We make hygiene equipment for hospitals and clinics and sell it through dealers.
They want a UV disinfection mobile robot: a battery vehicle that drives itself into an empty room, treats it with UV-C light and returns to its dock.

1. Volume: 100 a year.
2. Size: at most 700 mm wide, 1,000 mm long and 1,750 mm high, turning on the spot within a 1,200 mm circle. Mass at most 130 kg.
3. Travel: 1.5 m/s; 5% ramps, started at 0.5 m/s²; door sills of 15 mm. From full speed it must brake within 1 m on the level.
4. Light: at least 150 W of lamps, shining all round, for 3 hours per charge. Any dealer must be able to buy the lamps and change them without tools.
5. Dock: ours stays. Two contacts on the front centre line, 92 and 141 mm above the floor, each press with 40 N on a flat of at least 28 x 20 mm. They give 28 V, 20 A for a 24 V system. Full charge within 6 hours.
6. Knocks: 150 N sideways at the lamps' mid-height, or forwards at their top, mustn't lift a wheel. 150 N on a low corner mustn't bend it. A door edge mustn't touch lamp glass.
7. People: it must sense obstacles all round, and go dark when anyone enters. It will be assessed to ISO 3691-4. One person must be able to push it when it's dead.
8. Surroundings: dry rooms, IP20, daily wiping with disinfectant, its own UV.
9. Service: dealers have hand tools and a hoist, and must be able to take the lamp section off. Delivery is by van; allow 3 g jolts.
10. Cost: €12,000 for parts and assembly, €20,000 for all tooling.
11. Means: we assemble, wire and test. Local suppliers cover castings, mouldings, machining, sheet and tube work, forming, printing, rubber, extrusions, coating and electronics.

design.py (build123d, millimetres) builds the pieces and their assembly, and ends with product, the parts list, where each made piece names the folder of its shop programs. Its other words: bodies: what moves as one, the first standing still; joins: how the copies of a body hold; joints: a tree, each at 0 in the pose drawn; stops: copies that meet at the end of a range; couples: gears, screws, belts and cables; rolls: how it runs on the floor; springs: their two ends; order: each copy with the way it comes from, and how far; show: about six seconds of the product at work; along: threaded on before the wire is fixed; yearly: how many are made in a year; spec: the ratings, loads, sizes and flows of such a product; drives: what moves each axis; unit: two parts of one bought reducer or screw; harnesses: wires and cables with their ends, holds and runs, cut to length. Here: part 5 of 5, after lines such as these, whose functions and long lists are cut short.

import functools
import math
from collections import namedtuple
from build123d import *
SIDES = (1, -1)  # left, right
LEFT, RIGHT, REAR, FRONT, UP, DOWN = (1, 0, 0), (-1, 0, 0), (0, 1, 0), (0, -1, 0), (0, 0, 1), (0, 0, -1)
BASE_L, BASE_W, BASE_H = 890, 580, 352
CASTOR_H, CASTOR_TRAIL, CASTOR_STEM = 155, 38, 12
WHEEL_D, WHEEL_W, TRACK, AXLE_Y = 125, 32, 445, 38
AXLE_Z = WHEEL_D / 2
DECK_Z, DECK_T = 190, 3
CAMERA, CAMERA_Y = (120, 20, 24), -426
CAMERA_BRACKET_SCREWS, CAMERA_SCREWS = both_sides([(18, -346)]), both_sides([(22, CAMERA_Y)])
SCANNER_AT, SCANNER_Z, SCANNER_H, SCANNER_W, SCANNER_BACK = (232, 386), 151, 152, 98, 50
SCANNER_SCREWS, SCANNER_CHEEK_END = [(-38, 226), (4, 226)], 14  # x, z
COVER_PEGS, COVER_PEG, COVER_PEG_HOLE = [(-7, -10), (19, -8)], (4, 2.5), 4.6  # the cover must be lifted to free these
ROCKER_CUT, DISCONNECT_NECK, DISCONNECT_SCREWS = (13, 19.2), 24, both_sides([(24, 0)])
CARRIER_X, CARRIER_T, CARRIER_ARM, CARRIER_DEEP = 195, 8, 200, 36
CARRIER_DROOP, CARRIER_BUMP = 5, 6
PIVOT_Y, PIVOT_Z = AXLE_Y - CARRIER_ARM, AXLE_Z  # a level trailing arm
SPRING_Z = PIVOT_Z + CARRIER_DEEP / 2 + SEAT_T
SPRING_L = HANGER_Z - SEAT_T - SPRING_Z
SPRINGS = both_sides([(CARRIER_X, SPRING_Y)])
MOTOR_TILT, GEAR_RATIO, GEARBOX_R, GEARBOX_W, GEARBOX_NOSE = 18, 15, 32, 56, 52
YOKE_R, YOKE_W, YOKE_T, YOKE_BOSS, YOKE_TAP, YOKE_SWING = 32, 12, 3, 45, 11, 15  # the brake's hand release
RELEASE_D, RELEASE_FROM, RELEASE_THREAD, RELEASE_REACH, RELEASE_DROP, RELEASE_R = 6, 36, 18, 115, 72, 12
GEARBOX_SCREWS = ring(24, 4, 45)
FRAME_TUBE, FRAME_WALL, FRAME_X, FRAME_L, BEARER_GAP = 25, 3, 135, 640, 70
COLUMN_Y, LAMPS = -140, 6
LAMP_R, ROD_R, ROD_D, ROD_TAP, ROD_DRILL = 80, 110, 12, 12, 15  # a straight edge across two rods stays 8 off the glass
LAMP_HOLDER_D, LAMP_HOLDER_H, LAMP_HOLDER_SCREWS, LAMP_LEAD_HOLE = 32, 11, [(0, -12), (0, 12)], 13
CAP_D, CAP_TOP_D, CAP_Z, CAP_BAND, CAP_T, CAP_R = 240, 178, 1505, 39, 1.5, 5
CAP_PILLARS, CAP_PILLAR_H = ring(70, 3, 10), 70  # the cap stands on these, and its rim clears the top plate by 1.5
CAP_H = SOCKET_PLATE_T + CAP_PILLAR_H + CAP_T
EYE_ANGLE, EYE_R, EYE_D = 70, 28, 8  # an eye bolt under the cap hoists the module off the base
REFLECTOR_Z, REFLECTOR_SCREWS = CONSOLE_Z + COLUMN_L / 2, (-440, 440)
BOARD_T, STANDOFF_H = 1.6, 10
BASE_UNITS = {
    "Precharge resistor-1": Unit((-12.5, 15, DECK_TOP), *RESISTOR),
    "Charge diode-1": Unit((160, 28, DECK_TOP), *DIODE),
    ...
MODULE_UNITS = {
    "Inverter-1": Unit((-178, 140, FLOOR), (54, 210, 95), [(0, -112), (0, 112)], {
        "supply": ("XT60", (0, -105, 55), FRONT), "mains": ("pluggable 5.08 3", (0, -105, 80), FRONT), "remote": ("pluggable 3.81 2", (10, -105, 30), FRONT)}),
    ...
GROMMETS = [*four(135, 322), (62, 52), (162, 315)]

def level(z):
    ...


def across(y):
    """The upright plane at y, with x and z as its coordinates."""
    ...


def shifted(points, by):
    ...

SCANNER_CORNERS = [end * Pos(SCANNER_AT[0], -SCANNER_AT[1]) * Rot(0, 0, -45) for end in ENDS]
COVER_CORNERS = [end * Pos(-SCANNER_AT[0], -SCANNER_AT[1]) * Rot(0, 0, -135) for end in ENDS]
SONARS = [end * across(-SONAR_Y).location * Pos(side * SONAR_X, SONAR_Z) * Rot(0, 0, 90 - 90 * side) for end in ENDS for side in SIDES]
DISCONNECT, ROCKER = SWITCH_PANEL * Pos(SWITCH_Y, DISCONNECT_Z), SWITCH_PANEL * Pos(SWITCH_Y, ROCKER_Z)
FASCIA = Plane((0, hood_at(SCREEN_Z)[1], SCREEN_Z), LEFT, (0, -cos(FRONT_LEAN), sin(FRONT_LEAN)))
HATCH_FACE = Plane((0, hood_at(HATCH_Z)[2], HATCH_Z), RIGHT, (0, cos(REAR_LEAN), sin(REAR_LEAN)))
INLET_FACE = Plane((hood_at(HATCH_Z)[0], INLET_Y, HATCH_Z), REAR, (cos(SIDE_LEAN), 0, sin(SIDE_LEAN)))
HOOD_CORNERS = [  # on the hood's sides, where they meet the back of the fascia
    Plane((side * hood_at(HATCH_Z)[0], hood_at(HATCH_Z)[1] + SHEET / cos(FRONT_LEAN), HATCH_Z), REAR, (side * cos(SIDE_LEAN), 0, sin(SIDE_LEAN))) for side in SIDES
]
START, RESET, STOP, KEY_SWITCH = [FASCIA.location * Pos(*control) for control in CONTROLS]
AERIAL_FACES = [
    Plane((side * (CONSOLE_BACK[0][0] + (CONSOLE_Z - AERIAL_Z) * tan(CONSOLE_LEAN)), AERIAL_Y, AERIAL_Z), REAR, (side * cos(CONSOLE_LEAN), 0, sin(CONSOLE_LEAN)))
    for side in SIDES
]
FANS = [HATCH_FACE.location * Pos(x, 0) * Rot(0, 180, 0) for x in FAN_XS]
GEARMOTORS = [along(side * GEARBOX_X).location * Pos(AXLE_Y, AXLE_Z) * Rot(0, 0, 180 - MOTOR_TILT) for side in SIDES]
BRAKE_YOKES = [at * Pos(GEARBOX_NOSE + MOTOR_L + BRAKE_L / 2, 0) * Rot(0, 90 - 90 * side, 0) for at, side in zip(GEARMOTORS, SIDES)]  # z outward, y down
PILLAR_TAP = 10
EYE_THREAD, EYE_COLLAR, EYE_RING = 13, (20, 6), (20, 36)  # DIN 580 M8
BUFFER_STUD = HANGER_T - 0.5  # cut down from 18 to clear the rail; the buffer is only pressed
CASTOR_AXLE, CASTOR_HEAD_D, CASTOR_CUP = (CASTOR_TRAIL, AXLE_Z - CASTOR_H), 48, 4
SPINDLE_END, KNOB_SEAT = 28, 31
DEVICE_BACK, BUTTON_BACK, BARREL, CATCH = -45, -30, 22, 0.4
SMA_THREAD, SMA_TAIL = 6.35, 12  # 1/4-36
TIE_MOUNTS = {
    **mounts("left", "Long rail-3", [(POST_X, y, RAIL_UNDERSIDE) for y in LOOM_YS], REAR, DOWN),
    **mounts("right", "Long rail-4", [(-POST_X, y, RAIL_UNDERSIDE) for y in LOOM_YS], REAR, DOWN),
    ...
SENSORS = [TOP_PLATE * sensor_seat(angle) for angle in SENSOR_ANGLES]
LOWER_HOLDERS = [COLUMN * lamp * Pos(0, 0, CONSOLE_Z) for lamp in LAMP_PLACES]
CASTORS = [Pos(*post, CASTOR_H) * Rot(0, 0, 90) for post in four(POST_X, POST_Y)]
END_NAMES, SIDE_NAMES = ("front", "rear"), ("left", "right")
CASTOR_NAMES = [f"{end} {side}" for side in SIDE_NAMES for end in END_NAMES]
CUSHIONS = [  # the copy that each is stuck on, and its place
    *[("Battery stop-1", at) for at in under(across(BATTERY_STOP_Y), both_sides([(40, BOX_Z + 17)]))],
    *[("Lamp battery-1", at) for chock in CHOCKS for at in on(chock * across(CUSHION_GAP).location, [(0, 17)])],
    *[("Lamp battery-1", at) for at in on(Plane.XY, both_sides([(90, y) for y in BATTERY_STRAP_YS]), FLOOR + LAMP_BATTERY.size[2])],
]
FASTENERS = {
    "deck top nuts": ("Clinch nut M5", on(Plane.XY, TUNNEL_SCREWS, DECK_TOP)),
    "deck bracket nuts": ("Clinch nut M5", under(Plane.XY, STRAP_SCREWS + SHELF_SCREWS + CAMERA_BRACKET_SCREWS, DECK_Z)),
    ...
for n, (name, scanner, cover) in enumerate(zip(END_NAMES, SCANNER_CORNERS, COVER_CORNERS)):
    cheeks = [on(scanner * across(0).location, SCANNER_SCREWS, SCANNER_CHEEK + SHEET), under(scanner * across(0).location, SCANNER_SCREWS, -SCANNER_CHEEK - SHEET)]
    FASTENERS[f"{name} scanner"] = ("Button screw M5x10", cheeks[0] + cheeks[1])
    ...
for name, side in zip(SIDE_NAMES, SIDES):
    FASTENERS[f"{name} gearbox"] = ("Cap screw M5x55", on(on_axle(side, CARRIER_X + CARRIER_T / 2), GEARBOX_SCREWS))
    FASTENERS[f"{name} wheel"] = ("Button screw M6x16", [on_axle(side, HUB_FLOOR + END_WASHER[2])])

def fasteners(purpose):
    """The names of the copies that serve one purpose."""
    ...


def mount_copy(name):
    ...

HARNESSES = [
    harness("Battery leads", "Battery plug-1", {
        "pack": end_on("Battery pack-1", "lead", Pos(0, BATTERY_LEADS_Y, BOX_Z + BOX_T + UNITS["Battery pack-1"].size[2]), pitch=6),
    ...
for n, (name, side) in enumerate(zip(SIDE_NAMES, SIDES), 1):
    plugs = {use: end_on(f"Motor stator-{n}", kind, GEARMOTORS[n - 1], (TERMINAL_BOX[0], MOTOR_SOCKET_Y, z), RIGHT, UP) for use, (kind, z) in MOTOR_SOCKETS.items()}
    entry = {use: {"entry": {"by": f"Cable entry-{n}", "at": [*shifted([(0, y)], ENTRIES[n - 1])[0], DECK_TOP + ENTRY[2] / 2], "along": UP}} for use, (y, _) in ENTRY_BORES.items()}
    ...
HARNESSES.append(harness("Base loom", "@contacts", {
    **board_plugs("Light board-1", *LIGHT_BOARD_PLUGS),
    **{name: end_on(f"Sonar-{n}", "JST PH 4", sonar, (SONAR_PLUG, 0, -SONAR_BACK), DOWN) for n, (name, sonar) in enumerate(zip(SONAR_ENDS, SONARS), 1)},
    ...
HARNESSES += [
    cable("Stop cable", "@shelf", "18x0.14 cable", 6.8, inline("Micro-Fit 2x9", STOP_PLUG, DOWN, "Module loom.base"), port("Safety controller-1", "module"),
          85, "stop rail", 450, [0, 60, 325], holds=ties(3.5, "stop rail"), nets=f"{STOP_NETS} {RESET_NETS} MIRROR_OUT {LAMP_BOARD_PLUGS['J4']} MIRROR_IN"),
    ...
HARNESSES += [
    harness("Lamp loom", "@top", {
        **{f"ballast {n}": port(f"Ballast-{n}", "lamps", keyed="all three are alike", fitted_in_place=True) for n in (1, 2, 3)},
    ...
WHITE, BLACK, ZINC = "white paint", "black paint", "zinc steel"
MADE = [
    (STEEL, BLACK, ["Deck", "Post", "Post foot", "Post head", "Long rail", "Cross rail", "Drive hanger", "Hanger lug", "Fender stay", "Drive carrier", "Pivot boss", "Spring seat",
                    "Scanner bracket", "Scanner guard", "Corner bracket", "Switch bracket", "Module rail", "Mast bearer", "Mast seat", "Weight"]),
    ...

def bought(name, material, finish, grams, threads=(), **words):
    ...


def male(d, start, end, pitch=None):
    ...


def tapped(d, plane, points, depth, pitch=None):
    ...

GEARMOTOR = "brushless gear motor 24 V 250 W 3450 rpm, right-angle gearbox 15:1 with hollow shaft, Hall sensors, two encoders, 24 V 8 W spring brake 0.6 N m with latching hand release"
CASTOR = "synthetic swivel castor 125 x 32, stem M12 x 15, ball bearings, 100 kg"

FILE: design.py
SCANNER = "safety laser scanner 270 deg, 24 V 6 W"
SONAR = "ultrasonic range sensor 40 kHz, 5 V"
DISCONNECT_SWITCH = "battery disconnect switch 48 V 100 A, with brass inserts"
UV_LAMP = "germicidal UV-C lamp T8 30 W, G13"
TOUCHSCREEN = "panel computer with 10.1 inch touchscreen, 24 V 10 W, with gasket and spring clips"
STOP_BUTTON = "emergency stop button 22 mm, 32 mm head, twist release, 2 NC"
KEY_SELECTOR = "panel key switch 22 mm, 2 positions, maintained, 1 NO, 10 A"
PUSH_BUTTON = "push button 22 mm, momentary, 5 A, lit blue 24 V"
AXIAL_FAN = "axial fan 80 x 80 x 25, 24 V 2 W"
MIDDLE = [(0, 0)]
BOUGHT = {
    "Castor head": bought(CASTOR, ZINC, ZINC, 110, [male(CASTOR_STEM, 0, 15)]),
    "Castor fork": bought(CASTOR, "PA6-GF30", "#7d8187 plastic", 280),
    "Castor wheel": bought(CASTOR, "polyurethane on PA6", "#65686d plastic", 400),
    "Gearbox case": bought(GEARMOTOR, "aluminium", "aluminium", 700, [t for s in SIDES for t in tapped(5, level(s * GEARBOX_W / 2), GEARBOX_SCREWS, -s * 11)]),
    "Gearbox seal": bought(GEARMOTOR, "rubber NBR", "black rubber", 3),
    "Gearbox output": bought(GEARMOTOR, "hardened steel", "steel", 260),
    "Motor stator": bought(GEARMOTOR, "steel", BLACK, 1350),
    "Motor rotor": bought(GEARMOTOR, "steel", "steel", 450),
    "Motor brake": bought(GEARMOTOR, "steel", ZINC, 400),
    "Motor encoder": bought(GEARMOTOR, "PA6", "black plastic", 70),
    "Brake yoke": bought(GEARMOTOR, "steel", ZINC, 45, tapped(RELEASE_D, level(YOKE_BOSS), MIDDLE, -YOKE_TAP)),
    "Thin nut M6": {"bought": "ISO4035 M6"},
    "Bearing inner ring": {"bought": "BEARING 6003"},
    "Bearing outer ring": {"bought": "BEARING 6003"},
    "Key": bought("parallel key DIN6885 A 5 x 5 x 20, steel C45", "steel C45", "steel", 3.7),
    "End washer": bought("large or penny washer M6, 25 x 1.5, zinc steel", ZINC, ZINC, 5.4),
    "Fender washer": bought("large or penny washer ISO7093 M4, 12 x 1, zinc steel", ZINC, ZINC, 0.8),
    "Pivot bush": bought("flanged plain bush 12 x 14 x 12, flange 20, plastic", "filled pa6 with solid lubricant", "dark grey plastic", 1),
    "Pivot clip": {"bought": "DIN6799 9"},
    "Buffer": bought("rubber stop buffer 20 x 15, steel stud M6", "rubber", "black rubber", 12, [male(6, 0, BUFFER_STUD)]),
    "Stop sleeve": bought("rubber sleeve 12 x 20, 53 long, 80 Shore A", "rubber", "black rubber", 12),
    "Battery pack": bought("lithium-ion battery pack 24 V 40 Ah with protection, 40 A fuse and thermistor", "ABS", "#2a4d9b plastic", 7800),
    "Battery handle": bought("folding chest handle 90 x 56", ZINC, ZINC, 130),
    "Battery plug": bought("battery connector SB50, two-pole, 50 A", "PC", "#1f5fd0 plastic", 40),
    "Breaker": bought("thermal circuit breaker 48 V 30 A", "PA6", "black plastic", 110),
    "Fuse block": bought("4-way blade fuse block 32 V 100 A with two plus buses, minus bus and 6.3 tabs; fuses 7.5, 20, 30 and 30 A", "PA6", "black plastic", 200),
    "Charge diode": bought("potted ideal diode module 60 V 30 A", "aluminium", "black plastic", 30),
    "Precharge resistor": bought("aluminium-housed wirewound resistor 22 ohm, size 50", "aluminium", "#c9a23a paint", 30),
    "Contactor": bought("DC contactor 50 A, coil 24 V 3 W with suppressor, and mirror contact", "PA6", "dark grey plastic", 200),
    "Motor controller": bought("two-channel brushless motor controller 24 V, 2 x 30 A peak, with separate logic supply, quick stop and two safe-torque-off inputs", "aluminium", "aluminium", 500),
    "Computer": bought("fanless embedded computer 24 V 25 W", "aluminium", "dark grey paint", 1500),
    "Converter": bought("enclosed DC-DC converter 24 V to 24 V, 100 W", "aluminium", "aluminium", 420),
    "Access point": bought("dual-band access point and switch 24 V 5 W", "ABS", "white plastic", 200),
    "Inertial sensor": bought("inertial sensor module 5 V", "aluminium", "#d9731a paint", 40),
    "Safety controller": bought("modular safety controller 24 V 5 W, with input, relay and speed monitor modules", "PC", "#f2c500 plastic", 750),
    "Top-hat rail": bought("top-hat rail EN 60715, 35 x 7.5 x 180", ZINC, ZINC, 65),
    "End clamp": bought("screw end clamp for a 35 mm top-hat rail, 8 wide", "PA6", "grey plastic", 8),
    "Loudspeaker": bought("amplified loudspeaker 5 V 2 W", "aluminium", "aluminium", 130),
    "Scanner body": bought(SCANNER, "aluminium", "#f2c500 paint", 1050, [t for s in SIDES for t in tapped(5, across(s * SCANNER_W / 2), SCANNER_SCREWS, s * 9)]),
    "Scanner window": bought(SCANNER, "PC", "black plastic", 150),
    "Sonar": bought(SONAR, "ABS", "black plastic", 11),
    "Sonar can": bought(SONAR, "aluminium", "aluminium", 0.6),
    "Camera": bought("depth camera, USB, 2 W", "aluminium", BLACK, 90, tapped(3, level(-CAMERA[2] / 2), shifted(CAMERA_SCREWS, (0, -CAMERA_Y)), 5)),
    "Charging socket": bought("three-pole charging socket 35 A with leads, and a tab on its pilot pole", "PC", "#3a2622 plastic", 45),
    "Disconnect body": bought(DISCONNECT_SWITCH, "PA6-GF30", "black plastic", 160, tapped(4, level(-DECK_T), DISCONNECT_SCREWS, -8)),
    "Disconnect spindle": bought(DISCONNECT_SWITCH, "PA6-GF30", "black plastic", 15, tapped(4, level(SPINDLE_END), MIDDLE, -8)),
    "Disconnect knob": bought(DISCONNECT_SWITCH, "PA6", "red plastic", 30),
    "Rocker switch": bought("snap-in rocker switch 21 x 15, 10 A", "PA6", "red plastic", 5),
    "Magnet": {"bought": "MAGNET 10x3"},
    "End light strip": bought("RGB LED strip 24 V 2 W, 270 long, with socket", "PET", "white plastic", 8),
    "Side light strip": bought("RGB LED strip 24 V 4 W, 500 long, with socket", "PET", "white plastic", 15),
    "Lamp battery": bought("lithium iron phosphate battery 25.6 V 40 Ah with protection, thermistor, charge counter with RS-232, 15 A fused charge inlet, 3 A fused tap, "
                           "and a 15 A rocker breaker that isolates all its sockets", "ABS", "dark grey plastic", 10500),
    "Inverter": bought("sine inverter 24 V to 230 V, 500 W, with 3 A output fuse, earth-fault trip and remote enable input", "aluminium", "#2f5f9e paint", 1700),
    "Lamp charger": bought("potted DC-DC charger 24 V to 29.2 V, 10 A, input limited to 12 A, blocks reverse current", "aluminium", "aluminium", 420),
    "Ballast": bought("electronic ballast 230 V for 2 x 30 W, with an isolated contact that is closed while both tubes burn", "steel", WHITE, 240),
    "Lower holder": bought("rotary holder G13, ceramic, 250 V 2 A", "ceramic", "white plastic", 20, tapped(3, Plane.XY, LAMP_HOLDER_SCREWS, 6.5)),
    "Upper holder": bought("sprung rotary holder G13, ceramic, 250 V 2 A", "ceramic", "white plastic", 42, tapped(3, Plane.XY, LAMP_HOLDER_SCREWS, 6.5)),
    "UV lamp": bought(UV_LAMP, "glass", "#c8f0ff plastic", 125),
    "Tube cap": bought(UV_LAMP, "aluminium", "aluminium", 6),
    "Motion sensor": bought("twin infrared motion sensor 24 V, 5 m, 100 deg: two detectors, each with a contact that is closed while powered and clear", "ABS", "white plastic", 8),
    "Screen housing": bought(TOUCHSCREEN, "PC-ABS", "white plastic", 950),
    "Screen glass": bought(TOUCHSCREEN, "glass", "#6f9fd0 plastic", 110),
    "Stop body": bought(STOP_BUTTON, "PA6", "#e0c020 plastic", 14, [male(BARREL, 0, -14, 1.5)]),
    "Stop head": bought(STOP_BUTTON, "PA6", "red plastic", 10),
    "Stop contacts": bought(STOP_BUTTON, "PA6", "grey plastic", 28),
    "Key switch body": bought(KEY_SELECTOR, "zinc", "dark grey paint", 25, [male(BARREL, 0, -14, 1.5)]),
    "Key switch lock": bought(KEY_SELECTOR, "zinc", "chrome", 24),
    "Key switch contacts": bought(KEY_SELECTOR, "PA6", "grey plastic", 20),
    "Button body": bought(PUSH_BUTTON, "PA6", "black plastic", 18, [male(BARREL, 0, -14, 1.5)]),
    "Button cap": bought(PUSH_BUTTON, "PC", "#1e90e8 plastic", 2),
    "Panel nut": bought("panel nut M22 x 1.5", "PA6", "grey plastic", 2, tapped(BARREL, Plane.XY, MIDDLE, 4, 1.5)),
    "Aerial": bought("hinged whip aerial 2.4 and 5 GHz on an SMA bulkhead", "TPU on brass", "black plastic", 25, [male(SMA_THREAD, 0, -10, 0.7)]),
    "Aerial nut": bought("SMA bulkhead nut", "brass", "brass", 0.5, tapped(SMA_THREAD, Plane.XY, MIDDLE, 2, 0.7)),
    "Fan frame": bought(AXIAL_FAN, "PBT-GF30", "black plastic", 50),
    "Fan rotor": bought(AXIAL_FAN, "PBT-GF30", "dark grey plastic", 35),
    "Grommet": bought("snap-in cable bushing for a 20 mm hole, 3 mm panel", "PA6", "black plastic", 1),
    "Cable entry": bought("split cable entry frame 84 x 26 with three slit grommets, for cables with plugs", "PA6", "black plastic", 35),
    "Tie mount": bought("self-adhesive cable tie mount 19 x 19", "PA6", "white plastic", 1),
    "Standoff": bought("hexagon standoff M3 x 10, male and female", "brass", "nickel", 2, [male(3, 0, -5), *tapped(3, level(STANDOFF_H), MIDDLE, -7)]),
    "Cap pillar": bought("hexagon standoff M4 x 70, female at both ends", "brass", "nickel", 23, tapped(4, Plane.XY, MIDDLE, PILLAR_TAP) + tapped(4, level(CAP_PILLAR_H), MIDDLE, -PILLAR_TAP)),
    "Eye bolt": bought("eye bolt DIN580 M8, 140 kg, steel C15E, zinc-plated", "forged steel C15E", ZINC, 47, [male(EYE_D, 0, -EYE_THREAD)]),
    "Lid grommet": bought("rubber grommet for a 20 mm hole, 20 x 15, 1.5 mm panel", "rubber", "black rubber", 2),
    "Mast grommet": bought("rubber grommet 20 x 15 for a 3 mm wall, bent to the tube", "rubber", "black rubber", 2.2),
    "Cushion": bought("self-adhesive foam pad 30 x 20 x 5", "EPDM foam", "black rubber", 0.5),
    "Shell strip": bought("self-adhesive foam tape 20 x 3, 540 long", "EPDM foam", "black rubber", 4),
    "Plinth seal": bought("silicone T-section gap strip 8 x 6 for a 3 mm gap, 757 long", "silicone", "white rubber", 21),
    "Rivet nut": bought("blind rivet nut M5, flat head, sheet 0.5-3, steel", ZINC, ZINC, 1.9, tapped(5, level(-4.3), MIDDLE, -5.5), set=True),
    "Earth stud": {"bought": "STUD M4x10"},
    "Hood stud": {"bought": "STUD M4x10"},
    **{piece: {"bought": f"{standard} {piece.split()[-1]}"} for piece, _ in FASTENERS.values()
       for kind, standard in (("Button screw", "ISO7380"), ("Cap screw", "ISO4762"), ("Clinch nut", "CLINCH"), ("Lock nut", "ISO10511")) if piece.startswith(kind)},
}


def copies(piece, count, first=1):
    return [f"{piece}-{first + k}" for k in range(count)]


def pair(piece, n):
    """The two copies that belong to the nth unit."""
    return copies(piece, 2, 2 * n - 1)


def hinge(name, parent, at, axis, **words):
    return {"name": name, "type": "hinge", "on": parent, "moves": name, "at": at, "axis": axis, **words}


def heading(place):
    return [round(value, 6) for value in place.z_axis.direction]


def put(names, way, travel):
    return {"put": [names] if isinstance(names, str) else names, "from": list(way), "travel": travel}


def group(name, first, *steps):
    return {"group": name, "steps": [{"put": [first] if isinstance(first, str) else first}, *steps]}


def fasten(*purposes, room=3):
    """A step for each way that these fasteners go in."""
    steps = []
    for purpose in purposes:
        piece, places = FASTENERS[purpose]
        ways = {}
        for copy, place in zip(fasteners(purpose), places):
            ways.setdefault(tuple(heading(place)), []).append(copy)
        travel = int(piece.rpartition("x")[2]) + room if "screw M" in piece else 12
        steps += [put(names, way, travel) for way, names in ways.items()]
    return steps


BODIES, JOINTS, JOINS, DRIVE_STEPS = {"chassis": ["Deck-1"]}, [], [], []
for n, (name, side) in enumerate(zip(SIDE_NAMES, SIDES), 1):
    outside, inside = (side, 0, 0), (-side, 0, 0)
    carrier, boss, shaft, hub, housing = (f"{piece}-{n}" for piece in ("Drive carrier", "Pivot boss", "Wheel shaft", "Wheel hub", "Bearing housing"))
    inner, outer, keys, bushes, pins, clips = (pair(piece, n) for piece in ("Bearing inner ring", "Bearing outer ring", "Key", "Pivot bush", "Pivot pin", "Pivot clip"))
    motor = [f"{piece}-{n}" for piece in ("Gearbox case", "Motor stator", "Motor brake", "Motor encoder")] + pair("Gearbox seal", n)
    BODIES[f"{name} carrier"] = [carrier, boss, housing, f"Spring seat-{n}", *bushes, *outer, *motor, *fasteners(f"{name} gearbox")]
    BODIES[f"{name} wheel"] = [shaft, hub, *inner, *keys, *fasteners(f"{name} wheel"), *(f"{piece}-{n}" for piece in ("Wheel spacer", "Drive tyre", "End washer", "Gearbox output"))]
    BODIES[f"{name} rotor"] = [f"Motor rotor-{n}"]
    BODIES[f"{name} brake release"] = yoke, rod, nut = [f"{piece}-{n}" for piece in ("Brake yoke", "Release rod", "Thin nut M6")]
    JOINTS += [
        hinge(f"{name} carrier", "chassis", (side * CARRIER_X, PIVOT_Y, PIVOT_Z), LEFT, range=[-CARRIER_DROOP, CARRIER_BUMP]),
        hinge(f"{name} wheel", f"{name} carrier", (side * TRACK / 2, AXLE_Y, AXLE_Z), LEFT),
        hinge(f"{name} rotor", f"{name} carrier", (GEARMOTORS[n - 1] * Pos(GEARBOX_NOSE, 0)).position, GEARMOTORS[n - 1].x_axis.direction),
        hinge(f"{name} brake release", f"{name} carrier", BRAKE_YOKES[n - 1].position, BRAKE_YOKES[n - 1].y_axis.direction * -side,
              range=[0, YOKE_SWING], holds_by=[yoke, f"Motor brake-{n}"]),
    ]
    JOINS += [
        [boss, carrier, "weld"], [f"Spring seat-{n}", carrier, "weld"], [f"Spring seat-{n + 2}", f"Drive hanger-{n}", "weld"],
        *[[lug, f"Drive hanger-{n}", "weld"] for lug in copies("Hanger lug", 4, 4 * n - 3) + pair("Fender stay", n)],
        [f"Drive hanger-{n}", f"Long rail-{n}", "weld"], ["Deck-1", f"Long rail-{n}", "weld"], [f"Drive tyre-{n}", hub, "overmould"],
        *[[bush, boss, "press"] for bush in bushes], *[[race, shaft, "press"] for race in inner], *[[clip, shank, "snap"] for clip, shank in zip(clips, pins)],
    ]
    DRIVE_STEPS += [
        group(f"{name} shaft", shaft, put([inner[0], outer[0]], inside, 60), put([inner[1], outer[1]], outside, 60), put(keys[0], GEARMOTORS[0].x_axis.direction, 10)),
        group(f"{name} wheel", hub, {"put": [f"Drive tyre-{n}"], "in_place": "poured"}),  # cured on the hub in its mould
        group(f"{name} release", rod, put(nut, inside, 15)),
        group(
            f"{name} drive", carrier, put(boss, outside, 40), put(f"Spring seat-{n}", UP, 20), put(bushes[0], outside, 15), put(bushes[1], inside, 15),
            put(housing, inside, 15), put(f"@{name} shaft", inside, 100), put([*motor, yoke, f"Gearbox output-{n}", f"Motor rotor-{n}"], inside, 60),
            *fasten(f"{name} gearbox"), put(f"@{name} release", outside, 12), put(f"Wheel spacer-{n}", outside, 50), put(keys[1], GEARMOTORS[0].x_axis.direction, 10),
            put(f"@{name} wheel", outside, 40), put(f"End washer-{n}", outside, 15), *fasten(f"{name} wheel"), put(f"Drive spring-{n}", UP, 20),
        ),
        put(f"Buffer-{n}", DOWN, 15), put(f"@{name} drive", DOWN, 170), put(f"Stop sleeve-{n}", DOWN, 30), put(pins, outside, 80), put(clips, DOWN, 20),
    ]

for n, (name, castor) in enumerate(zip(CASTOR_NAMES, CASTORS), 1):
    BODIES[f"{name} swivel"], BODIES[f"{name} castor"] = [f"Castor fork-{n}"], [f"Castor wheel-{n}"]
    JOINTS += [hinge(f"{name} swivel", "chassis", castor.position, UP), hinge(f"{name} castor", f"{name} swivel", (castor * Pos(CASTOR_AXLE[0], 0, CASTOR_AXLE[1])).position, LEFT)]
    JOINS += [[f"Post-{n}", other, "weld"] for other in (f"Post foot-{n}", f"Post head-{n}", f"Long rail-{(n + 1) // 2}", f"Long rail-{(n + 5) // 2}", f"Cross rail-{2 - n % 2}")]

for name, copy, place, travel in (("stop button", "Stop head-1", STOP, 5), ("start button", "Button cap-1", START, 3), ("reset button", "Button cap-2", RESET, 3)):
    BODIES[name] = [copy]
    JOINTS.append({"name": name, "type": "slide", "on": "chassis", "moves": name, "at": place.position, "axis": -FASCIA.z_dir, "range": [0, travel]})
for name, copy, place, words in (("key switch", "Key switch lock-1", KEY_SWITCH, {"range": [-90, 0]}), ("disconnect", "Disconnect knob-1", DISCONNECT, {"range": [0, 90]}),
                                 ("left fan", "Fan rotor-1", FANS[0], {}), ("right fan", "Fan rotor-2", FANS[1], {})):
    BODIES[name] = [copy]
    JOINTS.append(hinge(name, "chassis", place.position, heading(place), **words))
DETENTS = {"stop button": ["Stop head-1", "Stop body-1"], "key switch": ["Key switch lock-1", "Key switch body-1"], "disconnect": ["Disconnect spindle-1", "Disconnect body-1"]}
JOINTS = [joint | {"holds_by": DETENTS[joint["name"]]} if joint["name"] in DETENTS else joint for joint in JOINTS]  # each unit's own latch or detent
BODIES["disconnect"] += ["Disconnect spindle-1", *fasteners("disconnect knob")]

TOP_GROMMET = f"Grommet-{len(GROMMETS) + 1}"
FENDERS = [("Front fender-1", "End", 1, FRONT), ("Rear fender-1", "End", 2, REAR), ("Side fender-1", "Side", 1, LEFT), ("Side fender-2", "Side", 2, RIGHT)]
CLINCHED = {
    "Deck-1": ["deck top nuts", "deck bracket nuts", "deck unit nuts", "fender nuts"], "Battery tunnel-1": ["tunnel nuts"], "Shelf-1": ["shelf nuts", "standoff nuts"],
    "Battery box-1": ["lid nuts", "handle nuts"], "Battery lid-1": ["battery plug nuts"], "Front plate-1": ["front sonar nuts", "contact holder nuts"],
    "Battery retainer-1": ["rear sonar nuts"], "Hood-1": ["hatch nuts", "earth stud", "hood studs"], "Console-1": ["console earth stud"],
    **{f"{piece}-{n}": [f"{end} {nuts} nuts"] for n, end in enumerate(END_NAMES, 1) for piece, nuts in (("Scanner guard", "guard"), ("Corner bracket", "corner"))},
}
JOINS += [
    ["Battery stop-1", "Battery tunnel-1", "weld"],  # spot welds; the other steel seams are MIG, the aluminium ones TIG
    *[[bearer, other, "weld"] for bearer in copies("Mast bearer", 2) for other in ("Module rail-1", "Module rail-2", "Mast seat-1")],
    *[[piece, "Mast-1", "weld"] for piece in ("Mast foot-1", "Mast head-1", *copies("Mast collar", 2))],
    *[[piece, "Console-1", "weld"] for piece in copies("Console leg", 2) + copies("Hood fork", 2)],
    ["Scanner bracket-1", "Post-1", "weld"], ["Scanner bracket-2", "Post-4", "weld"],  # located by the holes in the foot
    *[[nut, sheet, "press"] for sheet, purposes in CLINCHED.items() for purpose in purposes for nut in fasteners(purpose)],  # clinched: the sheet flows into an undercut
    *[[nut, f"{rail} rail-{n}", "stake"] for rail, names in (("Cross", END_NAMES), ("Module", SIDE_NAMES)) for n, name in enumerate(names, 1) for nut in fasteners(f"{name} rail nuts")],
    *[[f"Cushion-{n}", host, "glue"] for n, (host, _) in enumerate(CUSHIONS, 1)],
    *[[f"Shell strip-{n}", f"Long rail-{n + 2}", "glue"] for n in (1, 2)],
    *[[f"{kind} {piece}-{n}", fender, "glue"] for fender, kind, n, _ in FENDERS for piece in ("light strip", "diffuser")],
    *[[magnet, f"Corner {piece}-{n}", how] for n in (1, 2) for magnet in pair("Magnet", n) for piece, how in (("cover", "glue"), ("bracket", "magnet"))],
    *[[f"Tie mount-{n}", host, "glue"] for n, (host, _) in enumerate(TIE_MOUNTS.values(), 1)],
    *[[cap, f"{end} holder-{n}", "snap"] for n in range(1, LAMPS + 1) for cap, end in zip(pair("Tube cap", n), ("Lower", "Upper"))],  # a quarter turn past a detent
    *[[f"{device} contacts-1", f"{device} body-1", "snap"] for device in ("Stop", "Key switch")],
    *[[grommet, "Deck-1", "snap"] for grommet in copies("Grommet", len(GROMMETS))],
    *[[sensor, "Top plate-1", "glue"] for sensor in copies("Motion sensor", len(SENSORS))],  # silicone under the shoulder
    *[[f"Sensor shade-{n}", f"Motion sensor-{n}", "glue"] for n in range(1, len(SENSORS) + 1)],
    ["Plinth seal-1", "Plinth plate-1", "press"],
    [TOP_GROMMET, "Top plate-1", "snap"], ["Lid grommet-1", "Battery lid-1", "snap"], *[[grommet, "Mast-1", "snap"] for grommet in copies("Mast grommet", 2)],
    ["Screen glass-1", "Screen housing-1", "glue"],
    ["Battery pack-1", "Battery box-1", "glue"],
    ["Safety controller-1", "Top-hat rail-1", "snap"], *[[clamp, "Top-hat rail-1", "clamp"] for clamp in copies("End clamp", 2)],
    ["Rocker switch-1", "Switch bracket-1", "snap"],
    ["Screen housing-1", "Console-1", "snap"],
]


def tie_mounts(*hosts):
    return [put(mount_copy(name), mount.z_dir, 45) for name, (host, mount) in TIE_MOUNTS.items() if host in hosts]


def cushions(host):
    return [put(f"Cushion-{n}", heading(at), 30) for n, (copy, at) in enumerate(CUSHIONS, 1) if copy == host]


def clinched(sheet, *steps):
    return group(sheet, sheet, *fasten(*CLINCHED[sheet]), *steps)


CHASSIS_STEPS = [
    clinched("Deck-1"),
    *[group(f"{name} hanger", f"Drive hanger-{n}", put(pair("Hanger lug", 2 * n - 1), LEFT, 15), put(pair("Hanger lug", 2 * n), RIGHT, 15), put(f"Spring seat-{n + 2}", DOWN, 20),
            put(pair("Fender stay", n), DOWN, 20)) for n, name in enumerate(SIDE_NAMES, 1)],
    {"put": ["Long rail-1"]}, put("@left hanger", DOWN, 20), put("Post-1", FRONT, 20), put("Post-2", REAR, 20), put("@Deck-1", RIGHT, 60),
    put("Long rail-2", DOWN, 20), put("@right hanger", DOWN, 20), put("Post-3", RIGHT, 40), put("Post-4", RIGHT, 40),
    put(copies("Post foot", 4), DOWN, 20), put(copies("Post head", 4), UP, 20), put(copies("Long rail", 2, 3), UP, 50), put(copies("Cross rail", 2), UP, 50),
    *[put(f"Scanner bracket-{n}", corner.x_axis.direction, 60) for n, corner in enumerate(SCANNER_CORNERS, 1)],
    *fasten("front rail nuts", "rear rail nuts"), *[put(grommet, UP, 40) for grommet in copies("Grommet", len(GROMMETS))],
    *[put([f"Castor {piece}-{n}" for piece in ("head", "fork", "wheel")], DOWN, 30) for n in range(1, 5)],
    group("tunnel", "Battery tunnel-1", put("Battery stop-1", UP, 150), *cushions("Battery stop-1"), put("Weight-1", UP, 150), *fasten("weight", "tunnel nuts"), *tie_mounts("Battery tunnel-1")),
    put("@tunnel", DOWN, 200), *fasten("tunnel"),
    put(copies("Strap", 2), FRONT, 10), put(copies("Strap", 2, 3), REAR, 10), *fasten("strap feet", "strap heads"),
    put(copies("Cable entry", 2), UP, 15),
    *tie_mounts("Deck-1", "Long rail-3", "Long rail-4", "Strap-4", *copies("Cross rail", 2), *copies("Post", 4)),
]

CORNER_STEPS = [step for n, end in enumerate(END_NAMES, 1) for step in (
    group(f"{end} guard", f"Scanner guard-{n}", *fasten(f"{end} guard nuts")),
    put(f"@{end} guard", SCANNER_CORNERS[n - 1].x_axis.direction, 60), *fasten(f"{end} scanner foot"),
    put([f"Scanner body-{n}", f"Scanner window-{n}"], SCANNER_CORNERS[n - 1].x_axis.direction, 120), *fasten(f"{end} scanner"),
)] + [
    group("front corner", "Corner bracket-1", *fasten("front corner nuts")), put("@front corner", COVER_CORNERS[0].x_axis.direction, 60), *fasten("front corner"),
    group("rear corner", "Corner bracket-2", *fasten("rear corner nuts"), put("Charging socket-1", DOWN, 20), *fasten("charging socket")),
    group("switches", "Switch bracket-1", put(["Disconnect body-1", "Disconnect spindle-1"], -DISCONNECT.z_axis.direction, 40), *fasten("disconnect")),
    put("@rear corner", heading(DISCONNECT), 60), put("@switches", heading(DISCONNECT), 60), *fasten("rear corner"),
    put("Disconnect knob-1", heading(DISCONNECT), 30), *fasten("disconnect knob"), put("Rocker switch-1", heading(ROCKER), 25),
]
ELECTRIC_STEPS = [
    *[{"put": [copy], "path": [(0, 0, 60), (-0.3 * unit.at[0], -0.25 * unit.at[1], 0), (0, 0, 115)]} for copy, unit in BASE_UNITS.items()], *fasten("base units"),
    put("Top-hat rail-1", UP, 170), *fasten("top-hat rail"), {"put": ["Safety controller-1"], "path": [(0, 0, 35), (-120, 0, 0)]},
    *[{"put": [f"End clamp-{n}"], "path": [(0, -side * 25, 0), (0, 0, 35), (-120, 0, 0)]} for n, side in enumerate(SIDES, 1)],
    group("shelf", "Shelf-1", *fasten("shelf nuts", "standoff nuts", "light board standoffs"), put("Light board-1", UP, 20), *fasten("light board"),
          put("Loudspeaker-1", UP, 20), *fasten("loudspeaker"), *tie_mounts("Shelf-1")),
    put("@shelf", UP, 170), *fasten("shelf"),
    group("camera", "Camera bracket-1", put("Camera-1", UP, 20), *fasten("camera")), put("@camera", UP, 60), *fasten("camera bracket"),
    clinched("Battery lid-1", put("Lid grommet-1", UP, 10)), clinched("Battery retainer-1"), clinched("Front plate-1"),
    group("battery", "Battery box-1", *fasten("lid nuts", "handle nuts"), put("Battery handle-1", REAR, 20), *fasten("handle"), put("Battery pack-1", LEFT, 180),
          put("@Battery lid-1", UP, 150), *fasten("battery lid"), put("Battery plug-1", UP, 20), *fasten("battery plug")),
    put("@battery", REAR, 320), put("@Battery retainer-1", REAR, 70), put("@Front plate-1", FRONT, 70), *fasten("end plates"),
    *[put([f"Sonar-{n}", *pair("Sonar can", n)], heading(sonar), 20) for n, sonar in enumerate(SONARS, 1)], *fasten("sonars"),
    group("contacts", "Contact holder-1", put(copies("Charging pad", 2), FRONT, 15), *fasten("pads", "pad terminals")), put("@contacts", FRONT, 30), *fasten("contact holder"),
]
COVER_STEPS = [
    *[step for fender, kind, n, way in FENDERS for step in (
        group(fender, fender, put(f"{kind} light strip-{n}", way, 60), put(f"{kind} diffuser-{n}", way, 60)), put(f"@{fender}", way, 80))],
    *fasten("fender washers", "fenders"), put("Radio shield-1", UP, 100), *fasten("shield"),
    *[step for n, end in enumerate(END_NAMES, 1) for step in (
        group(f"{end} cover", f"Corner cover-{n}", put(pair("Magnet", n), DOWN, 40)),
        {"put": [f"@{end} cover"], "path": [(0, 0, COVER_PEG[1] + 1), COVER_CORNERS[n - 1].x_axis.direction * 70]})],
    put(copies("Shell strip", 2), UP, 20), put("Shell-1", UP, 160),
]
MODULE_STEPS = [
    put("Adapter plate-1", UP, 30), *fasten("adapter plate"),
    group("module frame", "Module rail-1", put(copies("Mast bearer", 2), RIGHT, 20), put("Module rail-2", RIGHT, 20), put("Mast seat-1", UP, 20),
          *fasten("left rail nuts", "right rail nuts")),
    put("@module frame", UP, 30), *fasten("module frame", room=FRAME_TUBE), put(list(MODULE_UNITS), UP, 50), *fasten("module units", "earth", "lamp board standoffs"),
    put("Lamp board-1", UP, 40), *fasten("lamp board"), group("lamp battery", "Lamp battery-1", *cushions("Lamp battery-1")), put("@lamp battery", UP, 110),
    {"put": ["Battery chock-1"], "path": [(0, -5, 0), (0, 0, 110)]}, put("Battery chock-2", REAR, 20), put(copies("Battery strap", 2), UP, 100), *fasten("chocks", "battery straps"),
    *tie_mounts("Adapter plate-1", "Module rail-1", "Module rail-2"),
    group("mast", "Mast-1", put("Mast foot-1", DOWN, 20), put("Mast collar-1", LEFT, 50), put("Mast collar-2", RIGHT, 50), put("Mast head-1", UP, 20),
          put("Mast grommet-1", FRONT, 15), put("Mast grommet-2", REAR, 15)),
    put("@mast", UP, 100), *fasten("mast", "mast earth"), *tie_mounts("Mast foot-1"),
    group("plinth", "Plinth plate-1", put(copies("Lower holder", LAMPS), UP, 20), *fasten("lower holders"), put(copies("Guard rod", LAMPS), UP, 20), *fasten("rod feet"),
          *tie_mounts("Plinth plate-1")),
    put("@plinth", UP, 960), *fasten("plinth"),
    *[put(f"Reflector-{n}", UP, 950) for n in range(1, LAMPS + 1)], *fasten("reflectors"),
    group("top", "Top plate-1", put(TOP_GROMMET, UP, 15), put(copies("Upper holder", LAMPS), DOWN, 20), *fasten("upper holders"),
          *[put(f"Motion sensor-{n}", -sensor.z_axis.direction, 40) for n, sensor in enumerate(SENSORS, 1)],
          *[put(f"Sensor shade-{n}", sensor.z_axis.direction, 40) for n, sensor in enumerate(SENSORS, 1)], *tie_mounts("Top plate-1"),
          put(copies("Cap pillar", len(CAP_PILLARS)), UP, 20), *fasten("cap pillars")),
    put("@top", UP, 50), *fasten("top plate", "rod heads"), put("Eye bolt-1", UP, 20),
    group(
        "console", "Console-1", put(copies("Console leg", 2), DOWN, 60), put(copies("Hood fork", 2), REAR, 20), put("Earth stud-2", DOWN, 15), *fasten("console earth nut"),
        *[put(device, FASCIA.z_dir, 40) for device in (["Stop body-1", "Stop head-1"], ["Key switch body-1", "Key switch lock-1"], ["Button body-1", "Button cap-1"], ["Button body-2", "Button cap-2"])],
        put(copies("Panel nut", 4), -FASCIA.z_dir, 35), put("Stop contacts-1", -FASCIA.z_dir, 15), put("Key switch contacts-1", -FASCIA.z_dir, 15),
        *[step for n, face in enumerate(AERIAL_FACES, 1) for step in (put(f"Aerial-{n}", face.z_dir, 20), put(f"Aerial nut-{n}", -face.z_dir, 15))],
        *tie_mounts("Console-1"),
    ),
    put("@console", UP, 1220), *fasten("console", "console legs"), {"put": ["Plinth seal-1"], "in_place": "wound"}, put(["Screen housing-1", "Screen glass-1"], FASCIA.z_dir, 40),
    group("hood", "Hood-1", *fasten("hatch nuts"), put("Earth stud-1", HATCH_FACE.z_dir, 15), *fasten("earth nut"),
          *[put(f"Hood stud-{n}", corner.z_dir, 15) for n, corner in enumerate(HOOD_CORNERS, 1)]),
    put("@hood", REAR, 700), *fasten("hood"),
    group("hatch", "Service hatch-1", *[put([f"Fan frame-{n}", f"Fan rotor-{n}"], -HATCH_FACE.z_dir, 20) for n in (1, 2)], *fasten("fans", "fan nuts"),
          *tie_mounts("Service hatch-1")),
    put("@hatch", HATCH_FACE.z_dir, 45), *fasten("hatch"), put("Inlet hatch-1", INLET_FACE.z_dir, 20), *fasten("inlet hatch"), put("Cap-1", UP, 80), *fasten("cap"),
    *[{"put": [f"UV lamp-{n}", *pair("Tube cap", n)], "turn": {"at": holder.position, "axis": UP, "angle": 90}, "from": holder.x_axis.direction, "travel": 50}
      for n, holder in enumerate(LOWER_HOLDERS, 1)],
]
SWIVELS = [f"{name} swivel" for name in CASTOR_NAMES]

product = {
    "name": "UV-C disinfection mobile robot",
    "yearly": 100,
    "pieces": {name: {"folder": name.lower().replace(" ", "_"), "material": material, "finish": finish} for material, finish, names in MADE for name in names} | BOUGHT,
    "bodies": BODIES,
    "joins": JOINS,
    "joints": JOINTS,
    "stops": [{"joint": f"{name} carrier", "at": angle, "between": [f"Drive carrier-{n}", f"{piece}-{n}"]}
              for n, name in enumerate(SIDE_NAMES, 1) for angle, piece in ((-CARRIER_DROOP, "Stop sleeve"), (CARRIER_BUMP, "Buffer"))],
    "couples": [{"follows": f"{name} rotor", "drive": f"{name} wheel", "ratio": GEAR_RATIO, "between": [f"Motor rotor-{n}", f"Gearbox output-{n}"], "unit": True}
                for n, name in enumerate(SIDE_NAMES, 1)],
    "springs": [{"copy": f"Drive spring-{n}", "from": [f"{name} carrier", (*at, SPRING_Z)], "to": ["chassis", (*at, SPRING_Z + SPRING_L)]}
                for n, (name, at) in enumerate(zip(SIDE_NAMES, SPRINGS), 1)],
    "drives": [{"joint": f"{name} wheel", "by": [f"Motor stator-{n}", f"Motor rotor-{n}"], "rated": 8, "peak": 20, "speed": 1380, "brake": True}
               for n, name in enumerate(SIDE_NAMES, 1)],
    "rolls": {"along": FRONT, "wheels": [[f"{name} wheel", f"Drive tyre-{n}"] for n, name in enumerate(SIDE_NAMES, 1)]
              + [[f"{name} castor", f"Castor wheel-{n}"] for n, name in enumerate(CASTOR_NAMES, 1)]},
    "harnesses": HARNESSES,
    "order": CHASSIS_STEPS + DRIVE_STEPS + CORNER_STEPS + ELECTRIC_STEPS + COVER_STEPS + MODULE_STEPS,
    "show": [
        {"move": {"key switch": -90}, "seconds": 0.5},
        {"move": {"start button": 3}, "seconds": 0.2},
        {"move": {"start button": 0}, "seconds": 0.2},
        {"light": True, "seconds": 0.5},
        {"move": {"roll": 700, "left fan": 1440, "right fan": 1440}, "seconds": 2.4},
        {"move": {"left carrier": 4, "right carrier": 4}, "seconds": 0.3},
        {"move": {"left carrier": 0, "right carrier": 0}, "seconds": 0.3},
        {"move": {"roll": 620, **dict.fromkeys(SWIVELS, 180)}, "seconds": 0.9},
        {"move": {"roll": 200}, "seconds": 1.5},
    ],
    "spec": {"size": [BASE_W, BASE_L, CAP_Z + CAP_H], "grams": 127000, "volts": 24, "ip": 20, "loads": [
        *[{"joint": f"{name} wheel", "newton_metres": 20} for name in SIDE_NAMES],
        {"on": "Top plate-1", "newtons": 150, "way": FRONT},
        {"on": "Guard rod-1", "newtons": 150, "way": RIGHT, "at": (ROD_R, COLUMN_Y, REFLECTOR_Z)},
        {"on": "Scanner guard-1", "newtons": 150, "way": REAR},
    ]},
}
